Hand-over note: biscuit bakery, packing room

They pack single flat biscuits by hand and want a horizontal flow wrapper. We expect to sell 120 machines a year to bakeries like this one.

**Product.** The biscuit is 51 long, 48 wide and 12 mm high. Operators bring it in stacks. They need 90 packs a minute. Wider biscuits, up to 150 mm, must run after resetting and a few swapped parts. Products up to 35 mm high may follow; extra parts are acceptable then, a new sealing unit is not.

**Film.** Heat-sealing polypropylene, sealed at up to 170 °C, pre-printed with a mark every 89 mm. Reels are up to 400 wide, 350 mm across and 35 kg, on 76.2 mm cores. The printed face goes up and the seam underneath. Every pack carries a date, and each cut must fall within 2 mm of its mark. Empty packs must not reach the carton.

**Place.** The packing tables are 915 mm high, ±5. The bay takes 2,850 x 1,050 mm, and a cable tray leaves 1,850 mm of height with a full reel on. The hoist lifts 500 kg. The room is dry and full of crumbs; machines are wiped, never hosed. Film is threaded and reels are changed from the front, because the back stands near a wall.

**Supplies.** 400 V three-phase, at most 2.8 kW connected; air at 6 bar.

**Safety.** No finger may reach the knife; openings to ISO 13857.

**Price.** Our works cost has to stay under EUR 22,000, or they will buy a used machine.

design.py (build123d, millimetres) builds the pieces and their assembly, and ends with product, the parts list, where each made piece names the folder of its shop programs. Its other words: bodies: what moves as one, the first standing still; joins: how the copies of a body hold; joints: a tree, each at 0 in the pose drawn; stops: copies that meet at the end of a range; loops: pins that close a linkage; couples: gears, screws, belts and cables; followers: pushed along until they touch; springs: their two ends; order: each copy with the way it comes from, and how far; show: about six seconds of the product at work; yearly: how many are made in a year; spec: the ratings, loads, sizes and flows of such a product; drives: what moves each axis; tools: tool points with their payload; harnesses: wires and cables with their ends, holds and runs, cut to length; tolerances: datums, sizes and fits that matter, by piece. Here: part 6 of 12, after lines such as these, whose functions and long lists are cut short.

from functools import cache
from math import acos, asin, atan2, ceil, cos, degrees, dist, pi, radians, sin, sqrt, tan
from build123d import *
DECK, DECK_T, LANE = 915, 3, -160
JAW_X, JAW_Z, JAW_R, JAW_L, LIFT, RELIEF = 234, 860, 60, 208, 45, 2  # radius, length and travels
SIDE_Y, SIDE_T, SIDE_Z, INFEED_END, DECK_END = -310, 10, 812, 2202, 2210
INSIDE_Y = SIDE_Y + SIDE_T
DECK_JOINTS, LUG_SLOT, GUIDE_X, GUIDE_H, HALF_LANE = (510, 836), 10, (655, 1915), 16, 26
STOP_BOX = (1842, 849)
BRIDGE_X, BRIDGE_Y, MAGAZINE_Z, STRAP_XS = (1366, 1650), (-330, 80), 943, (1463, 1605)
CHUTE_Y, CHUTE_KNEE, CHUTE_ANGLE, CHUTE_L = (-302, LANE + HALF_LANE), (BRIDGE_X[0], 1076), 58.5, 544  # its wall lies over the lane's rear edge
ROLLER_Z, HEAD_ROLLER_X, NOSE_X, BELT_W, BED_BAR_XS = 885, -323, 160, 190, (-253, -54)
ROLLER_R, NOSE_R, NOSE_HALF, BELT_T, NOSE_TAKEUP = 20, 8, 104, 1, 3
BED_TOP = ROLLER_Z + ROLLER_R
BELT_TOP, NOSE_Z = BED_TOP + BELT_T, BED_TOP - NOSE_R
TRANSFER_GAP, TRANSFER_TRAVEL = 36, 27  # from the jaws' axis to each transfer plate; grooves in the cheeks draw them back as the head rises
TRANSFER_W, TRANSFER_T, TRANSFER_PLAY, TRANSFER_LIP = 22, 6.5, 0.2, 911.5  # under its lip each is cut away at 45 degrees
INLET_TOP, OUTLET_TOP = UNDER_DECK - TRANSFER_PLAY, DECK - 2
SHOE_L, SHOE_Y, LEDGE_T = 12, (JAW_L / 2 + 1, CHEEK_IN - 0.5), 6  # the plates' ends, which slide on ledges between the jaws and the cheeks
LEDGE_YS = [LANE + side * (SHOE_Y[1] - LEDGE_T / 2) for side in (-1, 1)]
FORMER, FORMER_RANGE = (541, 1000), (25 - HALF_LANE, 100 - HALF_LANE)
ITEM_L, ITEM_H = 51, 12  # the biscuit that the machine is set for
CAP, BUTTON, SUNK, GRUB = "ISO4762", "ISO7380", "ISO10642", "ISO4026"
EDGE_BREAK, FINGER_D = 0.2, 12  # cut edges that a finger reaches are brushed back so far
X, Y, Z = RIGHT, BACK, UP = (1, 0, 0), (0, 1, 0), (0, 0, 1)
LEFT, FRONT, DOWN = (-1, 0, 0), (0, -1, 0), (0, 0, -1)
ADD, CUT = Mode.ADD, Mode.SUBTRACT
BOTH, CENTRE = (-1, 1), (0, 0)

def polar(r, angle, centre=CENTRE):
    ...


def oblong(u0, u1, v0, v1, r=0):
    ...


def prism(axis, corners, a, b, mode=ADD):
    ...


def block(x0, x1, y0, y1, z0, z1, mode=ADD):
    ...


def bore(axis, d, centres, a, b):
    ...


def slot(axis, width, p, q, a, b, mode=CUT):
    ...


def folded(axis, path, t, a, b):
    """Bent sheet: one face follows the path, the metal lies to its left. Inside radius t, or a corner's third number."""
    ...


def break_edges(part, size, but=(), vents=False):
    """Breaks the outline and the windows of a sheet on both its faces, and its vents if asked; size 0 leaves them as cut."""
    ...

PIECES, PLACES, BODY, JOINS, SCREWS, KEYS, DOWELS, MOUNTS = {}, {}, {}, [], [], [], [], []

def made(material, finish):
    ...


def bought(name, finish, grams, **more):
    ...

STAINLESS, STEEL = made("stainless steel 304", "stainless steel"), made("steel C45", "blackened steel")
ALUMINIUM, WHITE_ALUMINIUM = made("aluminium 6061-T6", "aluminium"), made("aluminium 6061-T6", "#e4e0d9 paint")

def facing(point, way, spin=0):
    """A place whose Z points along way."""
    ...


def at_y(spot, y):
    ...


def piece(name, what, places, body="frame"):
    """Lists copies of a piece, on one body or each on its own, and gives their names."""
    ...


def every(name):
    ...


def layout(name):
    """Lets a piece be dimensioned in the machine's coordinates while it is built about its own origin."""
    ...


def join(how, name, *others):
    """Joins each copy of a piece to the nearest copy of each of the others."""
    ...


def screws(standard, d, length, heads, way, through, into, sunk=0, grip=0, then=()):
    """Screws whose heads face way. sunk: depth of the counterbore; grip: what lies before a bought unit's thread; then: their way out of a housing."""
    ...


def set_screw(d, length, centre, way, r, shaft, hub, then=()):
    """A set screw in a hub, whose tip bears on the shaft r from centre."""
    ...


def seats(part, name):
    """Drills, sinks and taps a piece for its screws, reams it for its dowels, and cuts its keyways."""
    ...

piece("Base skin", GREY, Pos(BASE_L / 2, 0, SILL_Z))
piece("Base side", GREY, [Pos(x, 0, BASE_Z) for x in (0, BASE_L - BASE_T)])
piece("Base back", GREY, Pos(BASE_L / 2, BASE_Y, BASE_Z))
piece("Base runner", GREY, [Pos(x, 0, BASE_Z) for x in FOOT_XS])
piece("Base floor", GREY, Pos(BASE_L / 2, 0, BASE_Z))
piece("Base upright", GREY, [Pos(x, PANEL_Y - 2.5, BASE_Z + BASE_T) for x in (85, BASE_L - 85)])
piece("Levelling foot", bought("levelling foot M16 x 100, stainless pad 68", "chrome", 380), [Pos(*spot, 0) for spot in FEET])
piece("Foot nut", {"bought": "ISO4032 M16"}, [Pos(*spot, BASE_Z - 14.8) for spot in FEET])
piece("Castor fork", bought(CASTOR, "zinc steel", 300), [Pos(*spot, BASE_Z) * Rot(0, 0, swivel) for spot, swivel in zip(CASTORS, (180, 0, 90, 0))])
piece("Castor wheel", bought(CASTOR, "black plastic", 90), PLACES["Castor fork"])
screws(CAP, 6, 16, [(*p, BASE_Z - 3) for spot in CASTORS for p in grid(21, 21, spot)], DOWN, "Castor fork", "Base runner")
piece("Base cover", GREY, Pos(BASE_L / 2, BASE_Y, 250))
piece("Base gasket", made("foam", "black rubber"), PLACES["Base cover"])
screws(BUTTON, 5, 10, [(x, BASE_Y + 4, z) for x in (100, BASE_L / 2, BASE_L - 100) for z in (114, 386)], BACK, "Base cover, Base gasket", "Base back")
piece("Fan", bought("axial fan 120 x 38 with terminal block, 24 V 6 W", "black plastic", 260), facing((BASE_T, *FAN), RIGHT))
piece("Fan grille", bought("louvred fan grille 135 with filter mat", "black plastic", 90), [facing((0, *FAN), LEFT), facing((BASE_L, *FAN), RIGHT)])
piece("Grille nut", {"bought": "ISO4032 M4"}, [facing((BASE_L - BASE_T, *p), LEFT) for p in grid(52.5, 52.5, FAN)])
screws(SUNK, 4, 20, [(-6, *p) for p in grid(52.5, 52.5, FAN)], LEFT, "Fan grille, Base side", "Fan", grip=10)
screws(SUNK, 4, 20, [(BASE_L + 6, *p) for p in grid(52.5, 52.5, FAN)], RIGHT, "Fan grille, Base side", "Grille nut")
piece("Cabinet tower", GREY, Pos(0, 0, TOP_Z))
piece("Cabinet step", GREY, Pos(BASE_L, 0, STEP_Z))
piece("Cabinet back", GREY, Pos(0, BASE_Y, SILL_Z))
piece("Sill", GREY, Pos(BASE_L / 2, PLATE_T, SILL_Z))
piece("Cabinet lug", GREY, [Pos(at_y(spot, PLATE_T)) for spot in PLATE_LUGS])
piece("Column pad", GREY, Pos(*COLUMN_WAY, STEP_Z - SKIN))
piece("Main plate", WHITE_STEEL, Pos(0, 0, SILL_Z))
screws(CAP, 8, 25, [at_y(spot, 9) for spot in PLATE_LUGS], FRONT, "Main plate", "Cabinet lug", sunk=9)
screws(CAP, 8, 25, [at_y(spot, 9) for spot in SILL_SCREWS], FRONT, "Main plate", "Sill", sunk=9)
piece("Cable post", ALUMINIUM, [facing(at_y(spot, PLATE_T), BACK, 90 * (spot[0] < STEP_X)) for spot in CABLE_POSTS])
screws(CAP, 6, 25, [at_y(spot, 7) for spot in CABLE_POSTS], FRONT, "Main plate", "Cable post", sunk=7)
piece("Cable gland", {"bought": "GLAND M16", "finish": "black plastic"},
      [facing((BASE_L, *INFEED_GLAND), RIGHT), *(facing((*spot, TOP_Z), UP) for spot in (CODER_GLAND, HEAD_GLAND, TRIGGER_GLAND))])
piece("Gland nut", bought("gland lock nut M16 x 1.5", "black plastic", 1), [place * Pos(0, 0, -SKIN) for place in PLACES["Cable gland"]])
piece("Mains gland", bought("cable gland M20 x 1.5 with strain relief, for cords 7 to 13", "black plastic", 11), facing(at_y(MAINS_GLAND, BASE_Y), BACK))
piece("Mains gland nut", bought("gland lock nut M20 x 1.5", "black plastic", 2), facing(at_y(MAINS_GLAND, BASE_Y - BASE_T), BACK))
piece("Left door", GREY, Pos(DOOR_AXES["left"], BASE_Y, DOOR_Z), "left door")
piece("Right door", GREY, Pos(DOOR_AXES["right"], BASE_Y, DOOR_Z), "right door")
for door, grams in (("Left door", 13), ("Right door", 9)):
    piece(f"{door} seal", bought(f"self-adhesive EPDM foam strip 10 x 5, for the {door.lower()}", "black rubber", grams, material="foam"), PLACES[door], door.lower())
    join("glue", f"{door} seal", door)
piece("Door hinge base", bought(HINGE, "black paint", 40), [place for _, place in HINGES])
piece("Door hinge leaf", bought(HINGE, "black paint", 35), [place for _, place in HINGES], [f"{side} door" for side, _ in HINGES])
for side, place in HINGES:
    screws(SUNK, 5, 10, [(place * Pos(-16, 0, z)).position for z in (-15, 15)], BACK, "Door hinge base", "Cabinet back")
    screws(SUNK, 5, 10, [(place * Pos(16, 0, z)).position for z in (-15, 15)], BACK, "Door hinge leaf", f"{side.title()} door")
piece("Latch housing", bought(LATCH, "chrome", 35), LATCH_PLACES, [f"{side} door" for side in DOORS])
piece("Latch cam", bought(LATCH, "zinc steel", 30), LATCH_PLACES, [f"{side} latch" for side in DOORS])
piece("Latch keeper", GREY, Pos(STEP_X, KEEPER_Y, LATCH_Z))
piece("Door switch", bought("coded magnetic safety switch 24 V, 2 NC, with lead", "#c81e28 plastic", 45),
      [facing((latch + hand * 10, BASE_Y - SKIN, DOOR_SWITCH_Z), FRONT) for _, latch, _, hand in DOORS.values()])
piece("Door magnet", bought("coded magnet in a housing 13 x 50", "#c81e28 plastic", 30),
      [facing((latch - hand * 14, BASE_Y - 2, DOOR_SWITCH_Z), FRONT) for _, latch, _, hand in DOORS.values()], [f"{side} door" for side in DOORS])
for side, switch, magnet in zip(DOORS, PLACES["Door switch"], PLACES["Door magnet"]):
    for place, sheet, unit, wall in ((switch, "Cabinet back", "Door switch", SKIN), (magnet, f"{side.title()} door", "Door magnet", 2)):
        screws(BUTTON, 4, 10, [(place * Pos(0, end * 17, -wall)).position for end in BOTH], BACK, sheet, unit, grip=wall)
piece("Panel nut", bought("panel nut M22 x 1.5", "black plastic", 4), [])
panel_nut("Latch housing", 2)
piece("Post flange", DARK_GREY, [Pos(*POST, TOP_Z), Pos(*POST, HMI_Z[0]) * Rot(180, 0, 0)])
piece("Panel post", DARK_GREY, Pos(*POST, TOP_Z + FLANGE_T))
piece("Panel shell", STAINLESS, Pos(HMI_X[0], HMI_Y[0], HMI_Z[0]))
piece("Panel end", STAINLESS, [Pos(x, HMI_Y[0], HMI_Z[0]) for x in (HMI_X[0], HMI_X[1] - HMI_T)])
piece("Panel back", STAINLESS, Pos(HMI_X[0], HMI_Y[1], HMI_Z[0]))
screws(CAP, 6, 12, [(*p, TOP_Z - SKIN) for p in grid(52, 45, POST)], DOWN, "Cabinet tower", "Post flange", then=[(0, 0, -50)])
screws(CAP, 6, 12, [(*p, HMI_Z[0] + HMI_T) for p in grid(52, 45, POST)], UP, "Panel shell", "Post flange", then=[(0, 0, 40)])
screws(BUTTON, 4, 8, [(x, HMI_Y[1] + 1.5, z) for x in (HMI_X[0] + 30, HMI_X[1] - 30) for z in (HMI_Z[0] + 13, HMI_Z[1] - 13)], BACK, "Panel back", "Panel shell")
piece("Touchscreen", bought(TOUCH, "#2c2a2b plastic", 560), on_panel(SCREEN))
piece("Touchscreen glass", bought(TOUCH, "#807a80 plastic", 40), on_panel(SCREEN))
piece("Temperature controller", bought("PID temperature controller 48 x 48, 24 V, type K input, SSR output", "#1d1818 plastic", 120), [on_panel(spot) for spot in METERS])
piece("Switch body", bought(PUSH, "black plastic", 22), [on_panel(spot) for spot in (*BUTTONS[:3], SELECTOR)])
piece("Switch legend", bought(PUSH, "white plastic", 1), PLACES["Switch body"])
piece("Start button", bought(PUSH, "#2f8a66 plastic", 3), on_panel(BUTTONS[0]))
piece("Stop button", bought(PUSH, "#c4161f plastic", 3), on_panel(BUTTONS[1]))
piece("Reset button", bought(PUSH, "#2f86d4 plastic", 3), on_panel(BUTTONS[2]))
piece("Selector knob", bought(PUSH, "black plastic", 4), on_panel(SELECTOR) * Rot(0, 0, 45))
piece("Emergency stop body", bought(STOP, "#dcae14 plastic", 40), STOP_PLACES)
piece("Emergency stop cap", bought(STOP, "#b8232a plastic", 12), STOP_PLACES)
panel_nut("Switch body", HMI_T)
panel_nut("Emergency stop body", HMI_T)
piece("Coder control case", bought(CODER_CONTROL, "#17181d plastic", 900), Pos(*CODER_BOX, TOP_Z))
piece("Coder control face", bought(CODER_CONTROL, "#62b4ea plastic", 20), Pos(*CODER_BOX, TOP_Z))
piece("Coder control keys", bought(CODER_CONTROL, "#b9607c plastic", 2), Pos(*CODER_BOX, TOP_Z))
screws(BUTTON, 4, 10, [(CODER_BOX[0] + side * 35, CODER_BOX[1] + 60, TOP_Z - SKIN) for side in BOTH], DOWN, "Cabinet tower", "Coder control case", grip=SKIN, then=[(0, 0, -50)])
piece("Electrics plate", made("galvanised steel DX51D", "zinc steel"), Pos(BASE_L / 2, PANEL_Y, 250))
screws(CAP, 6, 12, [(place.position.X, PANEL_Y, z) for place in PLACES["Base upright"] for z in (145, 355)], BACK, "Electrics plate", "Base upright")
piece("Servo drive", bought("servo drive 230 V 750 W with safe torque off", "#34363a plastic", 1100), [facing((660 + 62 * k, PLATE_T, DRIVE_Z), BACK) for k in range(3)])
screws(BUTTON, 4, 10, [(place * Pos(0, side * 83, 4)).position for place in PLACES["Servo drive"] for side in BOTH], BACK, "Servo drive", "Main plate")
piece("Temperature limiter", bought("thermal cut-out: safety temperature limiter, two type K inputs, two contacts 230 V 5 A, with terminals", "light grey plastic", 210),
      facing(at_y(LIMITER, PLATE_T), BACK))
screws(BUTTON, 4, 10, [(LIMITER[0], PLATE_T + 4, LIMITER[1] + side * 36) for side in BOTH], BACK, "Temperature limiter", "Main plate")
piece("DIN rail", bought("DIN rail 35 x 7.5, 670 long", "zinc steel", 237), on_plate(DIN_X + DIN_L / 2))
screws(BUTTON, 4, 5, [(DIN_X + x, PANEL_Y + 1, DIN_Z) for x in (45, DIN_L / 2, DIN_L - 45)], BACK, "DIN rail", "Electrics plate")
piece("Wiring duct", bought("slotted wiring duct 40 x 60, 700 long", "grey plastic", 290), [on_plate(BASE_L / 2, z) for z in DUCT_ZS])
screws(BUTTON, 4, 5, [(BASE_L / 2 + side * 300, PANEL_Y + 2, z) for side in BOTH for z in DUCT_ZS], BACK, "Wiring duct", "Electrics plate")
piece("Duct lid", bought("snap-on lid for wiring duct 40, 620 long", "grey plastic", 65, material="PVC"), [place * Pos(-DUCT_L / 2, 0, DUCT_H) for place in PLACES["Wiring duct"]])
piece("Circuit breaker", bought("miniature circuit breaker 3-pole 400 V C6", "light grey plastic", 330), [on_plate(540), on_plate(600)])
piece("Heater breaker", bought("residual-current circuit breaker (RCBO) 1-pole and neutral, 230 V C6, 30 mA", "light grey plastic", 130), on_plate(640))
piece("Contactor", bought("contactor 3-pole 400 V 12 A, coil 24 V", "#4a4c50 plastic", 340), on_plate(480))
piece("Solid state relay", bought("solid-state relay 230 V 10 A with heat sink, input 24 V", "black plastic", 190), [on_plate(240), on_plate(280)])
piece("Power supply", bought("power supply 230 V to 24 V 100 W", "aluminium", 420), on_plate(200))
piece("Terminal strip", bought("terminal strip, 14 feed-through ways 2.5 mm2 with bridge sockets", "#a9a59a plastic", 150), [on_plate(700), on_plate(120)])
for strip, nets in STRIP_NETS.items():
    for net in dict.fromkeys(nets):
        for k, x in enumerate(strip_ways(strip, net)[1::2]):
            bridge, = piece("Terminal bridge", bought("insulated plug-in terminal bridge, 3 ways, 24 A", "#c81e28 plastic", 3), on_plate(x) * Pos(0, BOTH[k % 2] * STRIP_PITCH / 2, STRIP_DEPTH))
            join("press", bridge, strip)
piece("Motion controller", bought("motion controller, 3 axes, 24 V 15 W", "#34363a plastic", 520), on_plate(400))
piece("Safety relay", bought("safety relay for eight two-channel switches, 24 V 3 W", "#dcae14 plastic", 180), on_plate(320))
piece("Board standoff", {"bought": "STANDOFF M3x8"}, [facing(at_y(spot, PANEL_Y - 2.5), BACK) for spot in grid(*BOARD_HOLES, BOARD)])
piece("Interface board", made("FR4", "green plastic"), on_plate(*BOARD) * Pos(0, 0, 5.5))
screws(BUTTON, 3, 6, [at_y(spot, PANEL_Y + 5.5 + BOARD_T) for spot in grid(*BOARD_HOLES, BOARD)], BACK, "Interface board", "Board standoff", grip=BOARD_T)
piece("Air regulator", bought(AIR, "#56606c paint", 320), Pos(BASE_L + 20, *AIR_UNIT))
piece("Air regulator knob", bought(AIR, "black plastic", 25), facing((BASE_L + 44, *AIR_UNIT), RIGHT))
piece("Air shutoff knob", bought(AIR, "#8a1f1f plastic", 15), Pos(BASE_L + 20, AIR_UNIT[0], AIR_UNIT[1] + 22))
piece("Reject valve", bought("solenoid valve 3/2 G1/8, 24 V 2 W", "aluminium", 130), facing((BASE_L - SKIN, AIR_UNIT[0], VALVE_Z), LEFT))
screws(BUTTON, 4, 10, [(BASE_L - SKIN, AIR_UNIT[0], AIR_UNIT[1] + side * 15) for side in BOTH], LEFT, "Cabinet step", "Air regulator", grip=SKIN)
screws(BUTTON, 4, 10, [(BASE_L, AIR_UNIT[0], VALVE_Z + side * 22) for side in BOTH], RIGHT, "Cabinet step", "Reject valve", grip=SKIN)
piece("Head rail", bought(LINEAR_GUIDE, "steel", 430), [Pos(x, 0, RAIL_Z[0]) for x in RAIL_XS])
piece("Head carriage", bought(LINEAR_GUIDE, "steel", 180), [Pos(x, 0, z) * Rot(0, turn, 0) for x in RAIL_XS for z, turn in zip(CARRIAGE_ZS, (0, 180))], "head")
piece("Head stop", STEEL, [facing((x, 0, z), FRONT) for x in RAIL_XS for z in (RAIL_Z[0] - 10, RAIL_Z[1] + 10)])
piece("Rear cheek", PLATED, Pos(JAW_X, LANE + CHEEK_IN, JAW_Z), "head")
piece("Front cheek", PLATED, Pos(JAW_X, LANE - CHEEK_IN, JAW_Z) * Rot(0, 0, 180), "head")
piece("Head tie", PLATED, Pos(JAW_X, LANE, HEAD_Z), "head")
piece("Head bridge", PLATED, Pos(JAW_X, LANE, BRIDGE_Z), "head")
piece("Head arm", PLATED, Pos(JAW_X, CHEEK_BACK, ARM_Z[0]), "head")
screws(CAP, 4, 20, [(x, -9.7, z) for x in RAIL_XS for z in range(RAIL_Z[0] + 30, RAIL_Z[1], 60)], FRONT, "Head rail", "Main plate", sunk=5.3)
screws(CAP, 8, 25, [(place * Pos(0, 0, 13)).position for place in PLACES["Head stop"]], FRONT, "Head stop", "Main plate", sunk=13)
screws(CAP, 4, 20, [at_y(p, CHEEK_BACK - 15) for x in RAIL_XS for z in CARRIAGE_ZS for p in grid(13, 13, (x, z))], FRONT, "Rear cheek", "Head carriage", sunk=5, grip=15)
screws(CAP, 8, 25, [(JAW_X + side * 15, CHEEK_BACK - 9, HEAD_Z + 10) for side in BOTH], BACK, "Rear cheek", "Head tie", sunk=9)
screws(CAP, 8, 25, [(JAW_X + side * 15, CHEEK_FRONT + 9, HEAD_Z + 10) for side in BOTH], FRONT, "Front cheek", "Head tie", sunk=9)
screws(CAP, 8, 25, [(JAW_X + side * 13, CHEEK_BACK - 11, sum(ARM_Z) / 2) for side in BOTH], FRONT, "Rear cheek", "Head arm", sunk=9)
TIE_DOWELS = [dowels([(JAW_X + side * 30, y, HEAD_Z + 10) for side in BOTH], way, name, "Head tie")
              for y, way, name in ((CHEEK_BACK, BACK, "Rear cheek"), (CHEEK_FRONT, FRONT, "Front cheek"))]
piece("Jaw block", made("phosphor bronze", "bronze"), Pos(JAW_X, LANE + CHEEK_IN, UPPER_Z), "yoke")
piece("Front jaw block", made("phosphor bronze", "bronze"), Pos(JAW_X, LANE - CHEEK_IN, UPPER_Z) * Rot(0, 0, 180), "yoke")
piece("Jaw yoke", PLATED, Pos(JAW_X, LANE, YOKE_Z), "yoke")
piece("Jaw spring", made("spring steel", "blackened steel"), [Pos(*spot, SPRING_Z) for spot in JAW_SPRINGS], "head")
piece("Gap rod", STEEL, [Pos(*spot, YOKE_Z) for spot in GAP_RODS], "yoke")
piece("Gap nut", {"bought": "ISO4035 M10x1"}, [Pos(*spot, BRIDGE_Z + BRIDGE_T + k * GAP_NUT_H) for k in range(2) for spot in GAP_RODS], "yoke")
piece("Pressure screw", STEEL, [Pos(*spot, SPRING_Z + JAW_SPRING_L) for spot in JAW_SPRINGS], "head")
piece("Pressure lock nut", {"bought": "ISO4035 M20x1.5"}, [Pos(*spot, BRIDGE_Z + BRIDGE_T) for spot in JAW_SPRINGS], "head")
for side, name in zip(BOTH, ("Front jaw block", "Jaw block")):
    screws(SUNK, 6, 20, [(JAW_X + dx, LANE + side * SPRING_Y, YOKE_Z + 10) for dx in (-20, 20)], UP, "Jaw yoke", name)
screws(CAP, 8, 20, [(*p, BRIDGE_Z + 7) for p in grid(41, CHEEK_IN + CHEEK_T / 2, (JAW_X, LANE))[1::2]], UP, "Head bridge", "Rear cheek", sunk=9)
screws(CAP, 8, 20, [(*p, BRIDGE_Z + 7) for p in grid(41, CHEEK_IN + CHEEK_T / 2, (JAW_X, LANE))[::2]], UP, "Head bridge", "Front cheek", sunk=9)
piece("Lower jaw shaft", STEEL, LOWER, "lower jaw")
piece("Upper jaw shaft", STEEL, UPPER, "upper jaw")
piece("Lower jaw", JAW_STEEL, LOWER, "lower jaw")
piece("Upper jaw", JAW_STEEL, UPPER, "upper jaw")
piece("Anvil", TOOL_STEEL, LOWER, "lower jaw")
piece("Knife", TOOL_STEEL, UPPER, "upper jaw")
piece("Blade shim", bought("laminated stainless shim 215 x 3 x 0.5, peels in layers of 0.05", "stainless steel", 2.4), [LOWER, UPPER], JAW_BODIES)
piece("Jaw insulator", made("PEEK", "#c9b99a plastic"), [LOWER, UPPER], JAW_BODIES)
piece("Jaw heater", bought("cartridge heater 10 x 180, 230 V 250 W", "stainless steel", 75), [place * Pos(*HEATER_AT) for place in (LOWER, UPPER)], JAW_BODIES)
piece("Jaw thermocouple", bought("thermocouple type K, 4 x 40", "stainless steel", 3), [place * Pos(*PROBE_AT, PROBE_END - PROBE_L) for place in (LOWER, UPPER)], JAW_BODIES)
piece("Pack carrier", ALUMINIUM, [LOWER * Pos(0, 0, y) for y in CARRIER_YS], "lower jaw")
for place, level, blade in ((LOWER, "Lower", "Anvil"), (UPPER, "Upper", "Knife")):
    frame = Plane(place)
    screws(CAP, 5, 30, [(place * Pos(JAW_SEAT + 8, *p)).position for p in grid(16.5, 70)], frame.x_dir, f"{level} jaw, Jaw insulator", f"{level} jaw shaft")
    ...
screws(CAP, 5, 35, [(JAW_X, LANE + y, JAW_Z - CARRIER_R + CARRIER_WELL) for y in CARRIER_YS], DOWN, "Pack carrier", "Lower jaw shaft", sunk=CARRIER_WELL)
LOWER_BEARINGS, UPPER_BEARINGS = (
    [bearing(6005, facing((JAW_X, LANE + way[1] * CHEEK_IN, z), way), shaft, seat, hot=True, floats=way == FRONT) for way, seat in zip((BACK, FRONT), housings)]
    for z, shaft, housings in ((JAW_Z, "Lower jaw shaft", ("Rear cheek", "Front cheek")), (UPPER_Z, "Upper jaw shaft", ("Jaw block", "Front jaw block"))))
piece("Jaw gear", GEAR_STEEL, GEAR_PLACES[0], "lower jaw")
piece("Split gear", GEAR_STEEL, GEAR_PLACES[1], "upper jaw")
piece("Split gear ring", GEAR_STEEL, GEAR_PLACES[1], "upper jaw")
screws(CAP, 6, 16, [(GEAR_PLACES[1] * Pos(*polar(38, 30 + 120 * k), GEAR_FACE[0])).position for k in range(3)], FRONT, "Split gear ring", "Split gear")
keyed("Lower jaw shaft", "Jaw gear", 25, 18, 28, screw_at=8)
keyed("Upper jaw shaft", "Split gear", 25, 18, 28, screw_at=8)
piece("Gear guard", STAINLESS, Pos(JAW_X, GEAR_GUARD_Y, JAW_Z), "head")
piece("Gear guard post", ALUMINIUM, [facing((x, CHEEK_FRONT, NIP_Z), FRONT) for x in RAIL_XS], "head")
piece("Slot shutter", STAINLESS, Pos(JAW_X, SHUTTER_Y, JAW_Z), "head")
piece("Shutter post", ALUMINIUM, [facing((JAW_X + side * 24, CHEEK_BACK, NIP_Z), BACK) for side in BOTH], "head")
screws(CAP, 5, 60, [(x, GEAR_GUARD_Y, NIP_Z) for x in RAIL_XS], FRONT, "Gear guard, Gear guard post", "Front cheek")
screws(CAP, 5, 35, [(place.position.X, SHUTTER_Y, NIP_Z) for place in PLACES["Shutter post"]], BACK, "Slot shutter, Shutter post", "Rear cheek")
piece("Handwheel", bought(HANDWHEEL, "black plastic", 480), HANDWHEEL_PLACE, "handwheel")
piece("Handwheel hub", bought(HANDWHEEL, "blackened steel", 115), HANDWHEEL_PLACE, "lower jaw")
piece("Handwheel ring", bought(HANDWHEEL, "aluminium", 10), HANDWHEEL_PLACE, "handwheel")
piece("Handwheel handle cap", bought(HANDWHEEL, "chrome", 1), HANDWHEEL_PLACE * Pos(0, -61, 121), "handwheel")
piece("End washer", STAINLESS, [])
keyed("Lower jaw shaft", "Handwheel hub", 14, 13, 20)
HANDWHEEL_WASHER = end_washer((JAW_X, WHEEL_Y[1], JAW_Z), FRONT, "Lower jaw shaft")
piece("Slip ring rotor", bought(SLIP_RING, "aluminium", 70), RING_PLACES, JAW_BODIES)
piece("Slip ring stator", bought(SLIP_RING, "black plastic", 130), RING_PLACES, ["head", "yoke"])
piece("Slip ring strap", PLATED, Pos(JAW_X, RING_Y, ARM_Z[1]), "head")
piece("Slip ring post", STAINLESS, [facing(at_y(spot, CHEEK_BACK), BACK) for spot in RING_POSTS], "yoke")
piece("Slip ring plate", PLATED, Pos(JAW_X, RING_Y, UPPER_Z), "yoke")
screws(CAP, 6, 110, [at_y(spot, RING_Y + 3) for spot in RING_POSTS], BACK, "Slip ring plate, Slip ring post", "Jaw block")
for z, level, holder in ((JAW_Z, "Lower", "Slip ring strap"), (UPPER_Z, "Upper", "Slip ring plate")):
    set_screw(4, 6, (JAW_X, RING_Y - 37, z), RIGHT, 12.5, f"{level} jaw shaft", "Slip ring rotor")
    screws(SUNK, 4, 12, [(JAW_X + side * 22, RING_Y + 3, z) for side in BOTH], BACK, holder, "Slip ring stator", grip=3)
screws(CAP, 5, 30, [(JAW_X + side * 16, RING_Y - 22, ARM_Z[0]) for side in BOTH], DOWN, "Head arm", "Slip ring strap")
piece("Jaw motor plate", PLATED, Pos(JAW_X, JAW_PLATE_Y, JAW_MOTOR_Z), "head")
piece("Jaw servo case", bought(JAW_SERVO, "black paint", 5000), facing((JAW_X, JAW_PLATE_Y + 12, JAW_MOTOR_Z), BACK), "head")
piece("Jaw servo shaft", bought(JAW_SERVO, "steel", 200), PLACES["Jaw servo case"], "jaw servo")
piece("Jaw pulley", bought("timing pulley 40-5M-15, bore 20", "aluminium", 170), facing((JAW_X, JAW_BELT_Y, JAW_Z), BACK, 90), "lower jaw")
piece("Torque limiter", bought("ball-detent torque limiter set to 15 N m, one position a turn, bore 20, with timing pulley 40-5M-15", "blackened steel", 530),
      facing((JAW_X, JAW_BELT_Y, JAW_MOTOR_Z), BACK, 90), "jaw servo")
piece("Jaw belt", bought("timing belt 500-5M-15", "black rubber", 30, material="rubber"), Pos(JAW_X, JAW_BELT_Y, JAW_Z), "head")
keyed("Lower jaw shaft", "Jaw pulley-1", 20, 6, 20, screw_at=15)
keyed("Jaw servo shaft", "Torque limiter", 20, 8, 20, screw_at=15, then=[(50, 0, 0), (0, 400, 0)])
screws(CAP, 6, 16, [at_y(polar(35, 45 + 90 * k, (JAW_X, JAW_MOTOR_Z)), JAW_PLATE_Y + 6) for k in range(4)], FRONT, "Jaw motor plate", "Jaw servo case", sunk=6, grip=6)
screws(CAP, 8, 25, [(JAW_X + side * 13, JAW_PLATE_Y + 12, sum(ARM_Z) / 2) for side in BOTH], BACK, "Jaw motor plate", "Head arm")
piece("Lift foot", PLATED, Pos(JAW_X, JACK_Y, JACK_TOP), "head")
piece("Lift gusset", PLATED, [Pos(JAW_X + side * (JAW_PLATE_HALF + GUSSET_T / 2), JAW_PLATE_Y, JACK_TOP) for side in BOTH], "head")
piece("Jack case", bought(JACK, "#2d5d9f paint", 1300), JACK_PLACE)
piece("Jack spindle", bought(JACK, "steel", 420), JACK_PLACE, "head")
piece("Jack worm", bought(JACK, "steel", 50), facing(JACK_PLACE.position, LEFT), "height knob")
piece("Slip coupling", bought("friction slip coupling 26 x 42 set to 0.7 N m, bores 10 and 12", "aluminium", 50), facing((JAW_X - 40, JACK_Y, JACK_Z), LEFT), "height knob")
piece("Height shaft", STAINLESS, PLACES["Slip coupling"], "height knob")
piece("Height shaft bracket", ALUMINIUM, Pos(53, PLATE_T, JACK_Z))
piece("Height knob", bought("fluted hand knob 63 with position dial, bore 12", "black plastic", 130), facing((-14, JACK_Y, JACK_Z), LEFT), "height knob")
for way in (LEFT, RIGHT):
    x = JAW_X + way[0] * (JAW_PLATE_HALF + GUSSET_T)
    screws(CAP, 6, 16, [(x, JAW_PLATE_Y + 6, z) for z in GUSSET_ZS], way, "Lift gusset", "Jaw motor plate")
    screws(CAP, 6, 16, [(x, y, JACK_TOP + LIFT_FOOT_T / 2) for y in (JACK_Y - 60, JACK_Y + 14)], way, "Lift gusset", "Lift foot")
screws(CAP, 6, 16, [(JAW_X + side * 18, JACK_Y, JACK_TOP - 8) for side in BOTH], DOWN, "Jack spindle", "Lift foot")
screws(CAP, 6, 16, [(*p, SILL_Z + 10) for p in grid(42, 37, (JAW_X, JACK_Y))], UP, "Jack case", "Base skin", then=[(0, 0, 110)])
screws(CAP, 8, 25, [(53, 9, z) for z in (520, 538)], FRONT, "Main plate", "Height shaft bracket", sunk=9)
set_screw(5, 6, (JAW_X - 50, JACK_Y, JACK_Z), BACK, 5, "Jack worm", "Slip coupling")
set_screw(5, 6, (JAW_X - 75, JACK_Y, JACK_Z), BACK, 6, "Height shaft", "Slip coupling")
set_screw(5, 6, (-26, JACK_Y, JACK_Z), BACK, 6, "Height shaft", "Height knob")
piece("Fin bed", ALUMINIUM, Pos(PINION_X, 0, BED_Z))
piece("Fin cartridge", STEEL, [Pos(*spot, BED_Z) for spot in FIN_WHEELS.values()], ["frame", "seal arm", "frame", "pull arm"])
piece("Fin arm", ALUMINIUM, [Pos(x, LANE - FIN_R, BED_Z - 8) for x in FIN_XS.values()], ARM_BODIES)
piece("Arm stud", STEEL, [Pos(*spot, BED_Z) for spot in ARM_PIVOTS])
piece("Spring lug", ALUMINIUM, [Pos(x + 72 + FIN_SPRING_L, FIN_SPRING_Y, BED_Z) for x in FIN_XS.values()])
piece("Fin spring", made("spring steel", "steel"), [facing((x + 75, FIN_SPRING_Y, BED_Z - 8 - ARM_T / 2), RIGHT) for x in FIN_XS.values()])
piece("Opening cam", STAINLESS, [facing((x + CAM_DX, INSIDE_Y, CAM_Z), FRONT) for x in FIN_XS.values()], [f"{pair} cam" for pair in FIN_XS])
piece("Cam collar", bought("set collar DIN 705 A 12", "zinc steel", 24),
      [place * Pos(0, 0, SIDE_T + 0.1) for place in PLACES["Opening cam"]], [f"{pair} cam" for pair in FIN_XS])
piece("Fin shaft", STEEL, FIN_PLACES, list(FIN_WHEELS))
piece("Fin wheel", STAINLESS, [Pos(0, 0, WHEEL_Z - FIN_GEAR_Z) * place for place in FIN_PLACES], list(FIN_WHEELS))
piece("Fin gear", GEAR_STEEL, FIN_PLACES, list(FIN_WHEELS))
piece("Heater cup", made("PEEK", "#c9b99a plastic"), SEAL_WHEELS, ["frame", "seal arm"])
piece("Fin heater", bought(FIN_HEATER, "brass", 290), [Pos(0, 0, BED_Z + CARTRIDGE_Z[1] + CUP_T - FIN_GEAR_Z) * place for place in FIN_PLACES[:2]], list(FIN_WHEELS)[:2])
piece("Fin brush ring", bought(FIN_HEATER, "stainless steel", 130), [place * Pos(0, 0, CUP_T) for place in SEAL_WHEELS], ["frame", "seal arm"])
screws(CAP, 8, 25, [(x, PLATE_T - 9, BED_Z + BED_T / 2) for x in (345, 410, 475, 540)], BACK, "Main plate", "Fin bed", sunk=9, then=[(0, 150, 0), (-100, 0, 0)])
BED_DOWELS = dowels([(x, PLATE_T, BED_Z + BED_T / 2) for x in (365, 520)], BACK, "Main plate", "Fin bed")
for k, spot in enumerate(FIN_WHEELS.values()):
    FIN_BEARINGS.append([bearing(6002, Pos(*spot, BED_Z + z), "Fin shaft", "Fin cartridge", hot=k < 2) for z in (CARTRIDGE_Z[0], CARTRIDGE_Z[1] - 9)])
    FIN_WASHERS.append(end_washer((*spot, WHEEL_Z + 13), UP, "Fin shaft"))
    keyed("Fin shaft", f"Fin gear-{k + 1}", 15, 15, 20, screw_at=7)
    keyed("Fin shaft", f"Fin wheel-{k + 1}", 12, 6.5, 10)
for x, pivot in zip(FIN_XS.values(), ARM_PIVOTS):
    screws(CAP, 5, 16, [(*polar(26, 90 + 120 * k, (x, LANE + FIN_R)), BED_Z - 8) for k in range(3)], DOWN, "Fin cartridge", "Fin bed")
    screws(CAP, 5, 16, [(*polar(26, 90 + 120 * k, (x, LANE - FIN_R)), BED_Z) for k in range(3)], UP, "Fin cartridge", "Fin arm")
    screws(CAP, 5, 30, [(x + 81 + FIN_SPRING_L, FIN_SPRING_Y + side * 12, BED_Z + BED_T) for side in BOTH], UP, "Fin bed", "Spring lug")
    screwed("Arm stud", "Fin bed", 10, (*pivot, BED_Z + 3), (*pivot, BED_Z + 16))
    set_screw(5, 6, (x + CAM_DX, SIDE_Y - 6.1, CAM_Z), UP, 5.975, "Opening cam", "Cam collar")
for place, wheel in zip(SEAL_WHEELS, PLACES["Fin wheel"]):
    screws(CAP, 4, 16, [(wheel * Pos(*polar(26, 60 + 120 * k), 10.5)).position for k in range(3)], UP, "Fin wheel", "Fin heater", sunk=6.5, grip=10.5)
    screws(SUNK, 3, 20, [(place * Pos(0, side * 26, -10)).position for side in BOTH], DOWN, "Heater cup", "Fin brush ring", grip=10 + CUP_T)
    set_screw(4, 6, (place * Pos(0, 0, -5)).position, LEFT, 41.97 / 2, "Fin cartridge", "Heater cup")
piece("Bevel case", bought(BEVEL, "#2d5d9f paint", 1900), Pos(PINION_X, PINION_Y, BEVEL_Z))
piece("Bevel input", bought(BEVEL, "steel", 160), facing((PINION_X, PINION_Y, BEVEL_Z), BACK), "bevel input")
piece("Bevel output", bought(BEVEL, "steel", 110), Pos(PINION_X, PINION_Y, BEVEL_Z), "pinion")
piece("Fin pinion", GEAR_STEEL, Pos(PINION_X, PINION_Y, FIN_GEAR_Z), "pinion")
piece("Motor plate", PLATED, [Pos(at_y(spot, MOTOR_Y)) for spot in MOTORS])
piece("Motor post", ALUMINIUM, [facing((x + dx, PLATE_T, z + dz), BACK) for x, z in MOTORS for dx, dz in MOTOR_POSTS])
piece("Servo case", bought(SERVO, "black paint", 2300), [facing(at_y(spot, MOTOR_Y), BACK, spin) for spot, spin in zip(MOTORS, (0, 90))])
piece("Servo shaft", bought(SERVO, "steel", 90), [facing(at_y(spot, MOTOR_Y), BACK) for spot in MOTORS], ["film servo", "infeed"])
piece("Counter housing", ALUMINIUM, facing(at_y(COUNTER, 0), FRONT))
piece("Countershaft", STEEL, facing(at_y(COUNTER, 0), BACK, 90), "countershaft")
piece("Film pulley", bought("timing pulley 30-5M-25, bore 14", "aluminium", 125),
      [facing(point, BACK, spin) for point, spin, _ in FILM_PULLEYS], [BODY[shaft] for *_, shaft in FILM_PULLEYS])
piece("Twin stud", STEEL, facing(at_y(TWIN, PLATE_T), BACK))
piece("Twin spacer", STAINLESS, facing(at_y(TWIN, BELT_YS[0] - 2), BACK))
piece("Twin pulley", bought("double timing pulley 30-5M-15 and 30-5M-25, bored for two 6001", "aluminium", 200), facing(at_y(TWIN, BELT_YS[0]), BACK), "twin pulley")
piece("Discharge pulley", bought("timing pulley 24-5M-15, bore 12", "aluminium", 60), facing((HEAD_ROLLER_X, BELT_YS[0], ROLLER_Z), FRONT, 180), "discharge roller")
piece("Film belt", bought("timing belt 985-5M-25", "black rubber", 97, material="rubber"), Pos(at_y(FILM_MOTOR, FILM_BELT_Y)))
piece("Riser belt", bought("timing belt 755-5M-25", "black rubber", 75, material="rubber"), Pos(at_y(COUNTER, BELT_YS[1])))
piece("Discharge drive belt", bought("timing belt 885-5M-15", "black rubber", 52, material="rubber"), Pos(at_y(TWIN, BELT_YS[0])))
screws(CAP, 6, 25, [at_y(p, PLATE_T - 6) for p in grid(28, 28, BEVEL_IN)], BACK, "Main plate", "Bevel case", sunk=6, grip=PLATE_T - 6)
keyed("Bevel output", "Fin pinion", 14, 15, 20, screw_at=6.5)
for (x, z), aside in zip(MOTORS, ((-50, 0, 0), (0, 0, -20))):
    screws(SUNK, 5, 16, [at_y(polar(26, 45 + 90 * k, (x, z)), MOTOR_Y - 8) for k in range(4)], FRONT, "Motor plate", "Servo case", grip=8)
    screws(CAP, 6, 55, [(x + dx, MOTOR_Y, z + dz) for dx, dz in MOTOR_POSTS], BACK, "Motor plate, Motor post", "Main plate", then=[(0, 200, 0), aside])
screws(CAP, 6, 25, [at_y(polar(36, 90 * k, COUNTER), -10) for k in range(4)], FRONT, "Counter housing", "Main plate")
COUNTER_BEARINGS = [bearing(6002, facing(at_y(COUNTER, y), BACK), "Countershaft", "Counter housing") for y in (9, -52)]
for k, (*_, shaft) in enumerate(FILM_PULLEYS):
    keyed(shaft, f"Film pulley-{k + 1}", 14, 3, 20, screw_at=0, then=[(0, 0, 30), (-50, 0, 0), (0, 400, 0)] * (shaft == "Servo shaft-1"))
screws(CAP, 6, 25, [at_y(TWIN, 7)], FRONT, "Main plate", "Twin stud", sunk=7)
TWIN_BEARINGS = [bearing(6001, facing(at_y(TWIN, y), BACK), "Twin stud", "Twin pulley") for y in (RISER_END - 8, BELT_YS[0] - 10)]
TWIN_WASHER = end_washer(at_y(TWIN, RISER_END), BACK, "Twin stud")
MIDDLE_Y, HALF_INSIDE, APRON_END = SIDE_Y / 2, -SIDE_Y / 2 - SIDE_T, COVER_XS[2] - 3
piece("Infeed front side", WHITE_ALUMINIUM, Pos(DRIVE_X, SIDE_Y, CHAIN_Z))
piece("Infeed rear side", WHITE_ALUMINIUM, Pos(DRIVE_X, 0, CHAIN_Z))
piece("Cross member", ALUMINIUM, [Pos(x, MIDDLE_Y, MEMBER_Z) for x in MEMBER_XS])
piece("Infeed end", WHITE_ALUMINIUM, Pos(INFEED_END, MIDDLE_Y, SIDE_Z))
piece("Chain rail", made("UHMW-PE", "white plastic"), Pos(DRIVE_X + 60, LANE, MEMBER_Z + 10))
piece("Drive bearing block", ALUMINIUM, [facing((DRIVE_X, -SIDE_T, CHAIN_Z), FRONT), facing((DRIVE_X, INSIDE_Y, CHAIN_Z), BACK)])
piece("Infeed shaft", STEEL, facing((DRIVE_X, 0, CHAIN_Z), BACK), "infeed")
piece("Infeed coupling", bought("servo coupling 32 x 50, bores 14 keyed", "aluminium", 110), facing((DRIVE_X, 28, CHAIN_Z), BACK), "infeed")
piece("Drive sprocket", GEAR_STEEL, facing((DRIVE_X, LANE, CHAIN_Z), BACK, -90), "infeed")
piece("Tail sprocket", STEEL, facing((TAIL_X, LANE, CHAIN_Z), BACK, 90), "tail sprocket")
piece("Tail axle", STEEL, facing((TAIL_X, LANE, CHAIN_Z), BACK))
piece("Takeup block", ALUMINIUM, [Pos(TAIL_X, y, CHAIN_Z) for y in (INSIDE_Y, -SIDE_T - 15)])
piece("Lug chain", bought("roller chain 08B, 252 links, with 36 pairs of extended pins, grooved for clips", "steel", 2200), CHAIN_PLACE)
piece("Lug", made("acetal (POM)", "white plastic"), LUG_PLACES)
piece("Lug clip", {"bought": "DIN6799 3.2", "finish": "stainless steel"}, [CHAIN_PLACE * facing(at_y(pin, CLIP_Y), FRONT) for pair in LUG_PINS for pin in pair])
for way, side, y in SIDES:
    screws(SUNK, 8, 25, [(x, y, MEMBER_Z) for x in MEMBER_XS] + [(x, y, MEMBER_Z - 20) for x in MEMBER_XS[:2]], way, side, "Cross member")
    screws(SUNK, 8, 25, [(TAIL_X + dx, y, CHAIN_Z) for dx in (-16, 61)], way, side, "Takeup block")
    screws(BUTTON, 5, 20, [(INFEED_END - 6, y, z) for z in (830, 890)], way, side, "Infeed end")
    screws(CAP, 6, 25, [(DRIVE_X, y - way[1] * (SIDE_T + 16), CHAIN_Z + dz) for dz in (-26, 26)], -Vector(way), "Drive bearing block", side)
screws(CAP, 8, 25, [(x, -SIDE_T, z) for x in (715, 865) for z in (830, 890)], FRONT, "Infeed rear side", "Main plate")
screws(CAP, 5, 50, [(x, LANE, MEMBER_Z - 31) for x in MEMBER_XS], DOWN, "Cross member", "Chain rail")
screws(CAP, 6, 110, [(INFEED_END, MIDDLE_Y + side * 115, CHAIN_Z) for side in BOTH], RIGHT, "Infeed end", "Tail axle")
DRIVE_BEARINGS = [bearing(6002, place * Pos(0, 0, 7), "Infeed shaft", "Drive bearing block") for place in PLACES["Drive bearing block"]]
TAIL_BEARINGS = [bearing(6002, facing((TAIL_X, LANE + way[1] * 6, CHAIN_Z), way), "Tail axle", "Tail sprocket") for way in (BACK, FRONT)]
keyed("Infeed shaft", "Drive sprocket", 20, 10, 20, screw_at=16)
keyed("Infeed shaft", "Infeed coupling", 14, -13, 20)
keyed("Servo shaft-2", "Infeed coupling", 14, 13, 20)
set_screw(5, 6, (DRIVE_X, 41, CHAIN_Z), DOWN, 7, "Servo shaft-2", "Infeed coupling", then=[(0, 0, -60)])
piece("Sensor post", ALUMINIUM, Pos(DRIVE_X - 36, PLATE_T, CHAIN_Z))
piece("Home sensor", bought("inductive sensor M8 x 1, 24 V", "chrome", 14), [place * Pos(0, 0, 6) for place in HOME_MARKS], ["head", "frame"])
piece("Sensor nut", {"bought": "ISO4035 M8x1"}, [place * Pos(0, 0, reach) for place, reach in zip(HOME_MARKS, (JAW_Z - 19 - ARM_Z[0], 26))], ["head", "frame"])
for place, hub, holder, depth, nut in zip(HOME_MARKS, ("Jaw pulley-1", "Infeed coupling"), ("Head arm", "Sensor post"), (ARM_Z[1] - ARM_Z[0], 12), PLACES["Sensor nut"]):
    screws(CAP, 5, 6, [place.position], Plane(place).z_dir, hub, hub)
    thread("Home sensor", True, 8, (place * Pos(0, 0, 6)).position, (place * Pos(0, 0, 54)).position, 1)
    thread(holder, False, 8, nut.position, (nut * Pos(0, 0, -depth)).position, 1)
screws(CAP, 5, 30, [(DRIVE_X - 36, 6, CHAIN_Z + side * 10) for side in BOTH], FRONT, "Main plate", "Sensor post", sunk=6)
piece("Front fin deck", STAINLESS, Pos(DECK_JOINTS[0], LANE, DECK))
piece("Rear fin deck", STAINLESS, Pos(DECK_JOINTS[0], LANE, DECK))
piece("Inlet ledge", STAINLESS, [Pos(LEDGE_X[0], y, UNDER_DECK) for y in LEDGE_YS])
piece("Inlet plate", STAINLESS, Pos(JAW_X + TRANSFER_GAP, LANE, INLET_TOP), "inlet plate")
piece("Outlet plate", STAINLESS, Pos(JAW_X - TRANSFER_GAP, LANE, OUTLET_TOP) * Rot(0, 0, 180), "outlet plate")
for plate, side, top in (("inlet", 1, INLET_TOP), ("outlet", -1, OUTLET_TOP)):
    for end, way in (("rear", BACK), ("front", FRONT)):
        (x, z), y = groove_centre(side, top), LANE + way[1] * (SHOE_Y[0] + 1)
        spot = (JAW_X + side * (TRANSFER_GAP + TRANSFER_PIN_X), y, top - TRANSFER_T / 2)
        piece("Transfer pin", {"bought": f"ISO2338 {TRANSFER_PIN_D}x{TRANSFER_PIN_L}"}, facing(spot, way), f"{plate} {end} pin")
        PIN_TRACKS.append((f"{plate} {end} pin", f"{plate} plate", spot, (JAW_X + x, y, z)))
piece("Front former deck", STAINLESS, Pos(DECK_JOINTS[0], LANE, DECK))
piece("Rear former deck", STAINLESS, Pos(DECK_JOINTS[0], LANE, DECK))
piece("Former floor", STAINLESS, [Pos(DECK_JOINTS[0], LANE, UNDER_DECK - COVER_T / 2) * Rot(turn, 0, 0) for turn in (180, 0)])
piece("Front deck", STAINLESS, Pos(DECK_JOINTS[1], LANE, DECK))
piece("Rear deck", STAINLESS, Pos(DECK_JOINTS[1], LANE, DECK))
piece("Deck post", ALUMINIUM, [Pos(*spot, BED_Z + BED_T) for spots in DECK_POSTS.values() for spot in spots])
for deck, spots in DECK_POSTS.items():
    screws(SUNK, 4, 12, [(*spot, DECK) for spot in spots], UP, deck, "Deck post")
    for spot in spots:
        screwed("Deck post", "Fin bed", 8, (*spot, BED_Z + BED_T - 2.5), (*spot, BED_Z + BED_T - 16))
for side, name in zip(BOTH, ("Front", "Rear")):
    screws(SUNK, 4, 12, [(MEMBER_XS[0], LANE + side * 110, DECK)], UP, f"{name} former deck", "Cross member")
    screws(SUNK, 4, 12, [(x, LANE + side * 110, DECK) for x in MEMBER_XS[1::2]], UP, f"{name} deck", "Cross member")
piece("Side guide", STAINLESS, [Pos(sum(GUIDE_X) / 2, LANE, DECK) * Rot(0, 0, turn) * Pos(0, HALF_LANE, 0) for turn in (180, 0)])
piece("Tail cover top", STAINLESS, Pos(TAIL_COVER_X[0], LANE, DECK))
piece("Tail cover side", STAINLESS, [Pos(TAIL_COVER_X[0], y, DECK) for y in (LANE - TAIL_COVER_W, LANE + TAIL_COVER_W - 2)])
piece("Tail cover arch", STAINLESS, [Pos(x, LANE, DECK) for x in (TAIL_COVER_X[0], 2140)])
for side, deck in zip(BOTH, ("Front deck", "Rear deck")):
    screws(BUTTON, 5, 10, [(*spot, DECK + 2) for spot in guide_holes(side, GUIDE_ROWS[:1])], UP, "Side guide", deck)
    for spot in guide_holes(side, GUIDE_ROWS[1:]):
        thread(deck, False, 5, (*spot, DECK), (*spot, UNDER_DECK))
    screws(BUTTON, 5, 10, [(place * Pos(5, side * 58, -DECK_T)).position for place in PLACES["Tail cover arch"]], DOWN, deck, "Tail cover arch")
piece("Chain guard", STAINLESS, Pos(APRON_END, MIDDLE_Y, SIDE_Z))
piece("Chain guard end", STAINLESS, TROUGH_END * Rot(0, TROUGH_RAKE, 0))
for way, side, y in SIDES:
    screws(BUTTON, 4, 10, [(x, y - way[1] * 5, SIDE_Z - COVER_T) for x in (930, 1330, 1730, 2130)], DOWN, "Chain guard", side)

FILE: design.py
def make_stop_box():
    with BuildPart() as part:
        prism(Z, oblong(-30, 30, -33, 33, 3), 0, 65)
        block(-28, 28, -31, 31, 6, 63, CUT)
        block(-28, 28, -20, 20, 0, 6, CUT)
        bore(Z, 22.5, CENTRE, 63, 65)
        seats(part, "Stop box")
    return part.part


piece("Stop box", bought("stainless enclosure for one 22 mm button", "stainless steel", 260), facing(at_y(STOP_BOX, SIDE_Y), FRONT))
screws(CAP, 4, 16, [(STOP_BOX[0], INSIDE_Y, STOP_BOX[1] + side * 25) for side in BOTH], BACK, "Infeed front side", "Stop box", grip=SIDE_T)


# ---- Magazine: a welded bridge, clamped to the infeed by four slotted straps, and a chute that slides across it to suit the lane
BAR_TOP, GATE_Z, GATE_BAR, GATE_WINDOW = MAGAZINE_Z + 30, 1034, 16, 16.1
GATE_X, GATE_Y, GATE_GAP = BRIDGE_X[0] - ITEM_L - 8, CHUTE_Y[1] + 2 + GATE_BAR / 2, ITEM_H + 3  # pocket and opening 3 larger than the item; the bar lies beside the stack
CHUTE_TIP, CHUTE_POST_X = polar(CHUTE_L, CHUTE_ANGLE, CHUTE_KNEE), 1419
CHUTE_POST_H, CHUTE_BAR_T, CHUTE_SCREW_YS = 284, 6, (LANE - 50, LANE + 10)
POCKET_X, POCKET_Z = GATE_X + 5, DECK + GUIDE_H + 2  # where the pocket's walls begin


def make_magazine_bar():
    with BuildPart() as part:
        block(0, BRIDGE_X[1] - BRIDGE_X[0], 0, 15, 0, 30)
    return part.part


piece("Magazine bar", STAINLESS, [Pos(BRIDGE_X[0], y, MAGAZINE_Z) for y in (BRIDGE_Y[0], BRIDGE_Y[1] - 15)])


def make_magazine_crossbar():
    with BuildPart() as part:
        block(0, 20, 0, BRIDGE_Y[1] - BRIDGE_Y[0] - 30, 0, 30)
        seats(part, "Magazine crossbar")
    return part.part


piece("Magazine crossbar", STAINLESS, [Pos(x, BRIDGE_Y[0] + 15, MAGAZINE_Z) for x in (BRIDGE_X[0], BRIDGE_X[1] - 20)])


def make_magazine_table():
    with BuildPart() as part:
        block(0, BRIDGE_X[1] - BRIDGE_X[0] - 40, 0, 155, -3, 0)
    return part.part


piece("Magazine table", STAINLESS, Pos(BRIDGE_X[0] + 20, BRIDGE_Y[0] + 15, BAR_TOP))


def make_magazine_strap():
    with BuildPart() as part:
        block(-12.5, 12.5, 0, 12, -151, 0)
        slot(Y, 7, (0, -50), (0, -120), 0, 12)
        seats(part, "Magazine strap")
    return part.part


piece("Magazine strap", STAINLESS, [Pos(x, y, MAGAZINE_Z) for y in (BRIDGE_Y[0], BRIDGE_Y[1] - 12) for x in STRAP_XS])


def make_front_strap_spacer():
    with BuildPart() as part:
        block(-12.5, 12.5, BRIDGE_Y[0] + 12 - SIDE_Y, 0, -19, 19)
        seats(part, "Front strap spacer")
    return part.part


piece("Front strap spacer", ALUMINIUM, [Pos(x, SIDE_Y, 876) for x in STRAP_XS])


def make_rear_strap_spacer():
    with BuildPart() as part:
        block(-12.5, 12.5, 0, BRIDGE_Y[1] - 12, -19, 19)
        seats(part, "Rear strap spacer")
    return part.part


piece("Rear strap spacer", ALUMINIUM, [Pos(x, 0, 876) for x in STRAP_XS])


def make_chute_post():
    with BuildPart() as part:
        block(-15, 15, 0, 20, 0, CHUTE_POST_H)
        seats(part, "Chute post")
    return part.part


piece("Chute post", STAINLESS, Pos(CHUTE_POST_X, BRIDGE_Y[0], BAR_TOP))


def make_chute_post_cap():
    with BuildPart() as part:
        prism(Z, oblong(-22, 22, -4, 26, 4), 0, 4)
        seats(part, "Chute post cap")
    return part.part


piece("Chute post cap", STAINLESS, PLACES["Chute post"][0] * Pos(0, 0, CHUTE_POST_H))


def make_chute_stay():
    with BuildPart() as part:
        block(-12.5, 12.5, BRIDGE_Y[0] + 20, CHUTE_Y[1], -20, 0)
        seats(part, "Chute stay")
    return part.part


piece("Chute stay", STAINLESS, Pos(at_y(polar(85, CHUTE_ANGLE, CHUTE_KNEE), 0)) * Rot(0, -CHUTE_ANGLE, 0))


def make_chute_bar():
    # On the chute's back: one is clamped on the crossbar, the other on the stay
    with BuildPart() as part:
        block(0, 20, *CHUTE_Y, 0, CHUTE_BAR_T)
        slot(Z, 7, *((10, y - shift) for y, shift in zip(CHUTE_SCREW_YS, FORMER_RANGE[::-1])), 0, CHUTE_BAR_T)
    return part.part


piece("Chute bar", STAINLESS, [Pos(BRIDGE_X[0], 0, BAR_TOP), PLACES["Chute stay"][0] * Pos(12.5, 0, 0) * Rot(0, 90, 0)])


def make_chute_floor(edge=EDGE_BREAK):
    with BuildPart() as part:
        with layout("Chute floor"):
            folded(Y, [(BRIDGE_X[0], POCKET_Z), (*CHUTE_KNEE, 150), CHUTE_TIP], 2, *CHUTE_Y)
            with Locations(Pos(at_y(CHUTE_TIP, 0)) * Rot(0, -CHUTE_ANGLE, 0)):
                prism(Z, [(0, CHUTE_Y[1]), (0, CHUTE_Y[0]), (28, CHUTE_Y[0])], 0, 2)
        break_edges(part, edge)
    return part.part


piece("Chute floor", STAINLESS, Pos(at_y(CHUTE_KNEE, CHUTE_Y[1])))


def make_chute_wall(edge=EDGE_BREAK):
    # Guides the stack from the top down into the pocket, whose rear side it is
    with BuildPart() as part:
        with layout("Chute wall"):
            pocket = [(1338, BAR_TOP, 6), (POCKET_X, BAR_TOP - 6, 3), (POCKET_X, POCKET_Z)]
            prism(Y, [(BRIDGE_X[0], POCKET_Z), (*CHUTE_KNEE, 150), CHUTE_TIP, (1612, 1589, 2), (1392, 1224, 300), (1341, 1105, 150), *pocket], CHUTE_Y[1], CHUTE_Y[1] + 2)
        break_edges(part, edge)
    return part.part


piece("Chute wall", STAINLESS, Pos(at_y(CHUTE_KNEE, CHUTE_Y[1])))


def make_stack_guide():
    # The pocket's front side: it stands on the side guide and is set with it, and its flare leads a strayed stack back to the wall
    with BuildPart() as part:
        knee = (0, 40)
        folded(X, [CENTRE, knee, polar(50, 110, knee)], 2, POCKET_X - BRIDGE_X[0], -4)
    return part.part


piece("Stack guide", STAINLESS, Pos(BRIDGE_X[0], LANE - HALF_LANE, DECK + GUIDE_H))


def make_gate_post():
    with BuildPart() as part:
        block(-25, 0, 0, GATE_BAR, 0, GATE_Z + GATE_BAR - MAGAZINE_Z)
    return part.part


piece("Gate post", STAINLESS, Pos(BRIDGE_X[0], CHUTE_Y[1] + 2, MAGAZINE_Z))


def make_gate_bar():
    with BuildPart() as part:
        block(-90, 0, -GATE_BAR / 2, GATE_BAR / 2, 0, GATE_BAR)
    return part.part


piece("Gate bar", STAINLESS, Pos(BRIDGE_X[0] - 25, GATE_Y, GATE_Z))


def make_gate_clamp():
    with BuildPart() as part:
        block(-16, 0, -16, 13, -30, 19)
        with Locations((-8, 0, GATE_BAR / 2)):
            Box(16, GATE_WINDOW, GATE_WINDOW, mode=CUT)
        seats(part, "Gate clamp")
    return part.part


piece("Gate clamp", made("aluminium 6061-T6", "#4a4442 paint"), Pos(GATE_X, GATE_Y, GATE_Z))


def make_gate():
    # Lets only the lowest item out; the lugs pass under it
    with BuildPart() as part:
        top, reach = GATE_Z - 2 - DECK - GATE_GAP, GATE_Y - LANE + 13
        prism(X, [(-22, 0, 2), (22, 0, 2), (22, top - 30, 6), (reach, top - 30, 4), (reach, top, 4), (-22, top, 4)], 0, 3)
        seats(part, "Gate")
    return part.part


piece("Gate", STAINLESS, Pos(GATE_X, LANE, DECK + GATE_GAP))
for bar in every("Magazine bar"):
    join("weld", "Magazine crossbar", bar)
join("weld", "Magazine strap", "Magazine bar")
join("weld", "Magazine bar-1", "Magazine table", "Chute post")
join("weld", "Chute post", "Chute stay")
join("weld", "Chute floor", "Chute wall", *every("Chute bar"))
join("weld", "Stack guide", "Side guide-1")
join("weld", "Gate post", "Chute wall", "Gate bar")
for place, seat in zip(PLACES["Chute bar"], ("Magazine crossbar-1", "Chute stay")):
    screws(CAP, 6, 16, [(place * Pos(10, y, CHUTE_BAR_T)).position for y in CHUTE_SCREW_YS], Plane(place).z_dir, "Chute bar", seat)
screws(BUTTON, 4, 10, [(PLACES["Chute post cap"][0] * Pos(side * 8, 10, 4)).position for side in BOTH], UP, "Chute post cap", "Chute post")
screws(BUTTON, 6, 30, [(x, BRIDGE_Y[0], z) for x in STRAP_XS for z in (866, 886)], FRONT, "Magazine strap, Front strap spacer", "Infeed front side")
screws(CAP, 6, 90, [(x, BRIDGE_Y[1], z) for x in STRAP_XS for z in (866, 886)], BACK, "Magazine strap, Rear strap spacer", "Infeed rear side")
screws(SUNK, 4, 20, [(GATE_X - 16, GATE_Y, GATE_Z - z) for z in (10, 22)], LEFT, "Gate clamp", "Gate")
set_screw(5, 6, (GATE_X - 8, GATE_Y, GATE_Z + 8), FRONT, 8, "Gate bar", "Gate clamp")


# ---- Discharge conveyor
DISCHARGE_SIDES = ((FRONT, "Discharge front side", SIDE_Y), (BACK, "Discharge rear side", 0))
BELT_GUARD_POSTS = [(-130, 874), (-260, 879)]
BED_END, TAKEUP_X, TAKEUP_HALF, TAKEUP_T = NOSE_X - NOSE_R - NOSE_TAKEUP - 1, 112, 25, 12
ARM_TAIL, ARM_TAIL_H, NOSE_SPIGOT = TAKEUP_X - 4, 8, 5  # where the nose arms end
ARM_PLAY = 0.4  # their grooves take plate as rolled


def discharge_side():
    prism(Y, oblong(-20, BED_END - HEAD_ROLLER_X, -19, 17, 5), 0, SIDE_T)


def make_discharge_front_side():
    with BuildPart() as part:
        discharge_side()
        seats(part, "Discharge front side")
    return part.part


piece("Discharge front side", ALUMINIUM, Pos(HEAD_ROLLER_X, SIDE_Y, ROLLER_Z))


def make_discharge_rear_side():
    with BuildPart() as part:
        discharge_side()
        bore(Y, 13, CENTRE, 0, SIDE_T)
        seats(part, "Discharge rear side")
    return part.part


piece("Discharge rear side", ALUMINIUM, Pos(HEAD_ROLLER_X, -SIDE_T, ROLLER_Z))


def make_bed_bar():
    with BuildPart() as part:
        block(-22.5, 22.5, -HALF_INSIDE, HALF_INSIDE, -15, 0)
        seats(part, "Bed bar")
    return part.part


piece("Bed bar", ALUMINIUM, [Pos(x, MIDDLE_Y, BED_TOP - 3) for x in BED_BAR_XS])


def make_takeup_bar():
    # The nose arms lie in its grooves, under the bed; two jack screws push on them, to tension and track the belt
    with BuildPart() as part:
        block(-TAKEUP_HALF, TAKEUP_HALF, -HALF_INSIDE, HALF_INSIDE, -TAKEUP_T, 0)
        for y in LEDGE_YS:
            slot(Z, LEDGE_T + ARM_PLAY, (ARM_TAIL - NOSE_TAKEUP - TAKEUP_X, y - MIDDLE_Y), (TAKEUP_HALF + LEDGE_T, y - MIDDLE_Y), -ARM_TAIL_H, 0)
        seats(part, "Takeup bar")
    return part.part


piece("Takeup bar", ALUMINIUM, Pos(TAKEUP_X, MIDDLE_Y, BED_TOP - 3))


def make_nose_arm():
    # Carries the nose roller between the cheeks, and guides the outlet plate in its fork
    with BuildPart() as part:
        with layout("Nose arm"):
            tail, back, tip, floor = BED_TOP - 3, NOSE_X - NOSE_R, JAW_X - TRANSFER_GAP + NOSE_TAKEUP, OUTLET_TOP - TRANSFER_T
            a, b = (LEDGE_YS[0] + side * LEDGE_T / 2 for side in BOTH)
            prism(Y, [(ARM_TAIL, tail), (ARM_TAIL, tail - ARM_TAIL_H), (back - 8, tail - ARM_TAIL_H, 4), (back, NOSE_Z - 7, 4), (NOSE_X + 7, NOSE_Z - 7, 4), (tip, floor - 4),
                      (tip, OUTLET_TOP + 5), (back, OUTLET_TOP + 5, 3), (back, tail)], a, b)
            root = JAW_X - TRANSFER_GAP - TRANSFER_TRAVEL - SHOE_L - NOSE_TAKEUP
            prism(Y, oblong(root, JAW_X, floor, OUTLET_TOP + TRANSFER_PLAY), a, b, CUT)
            bore(Y, NOSE_SPIGOT, (NOSE_X, NOSE_Z), a, b)
    return part.part
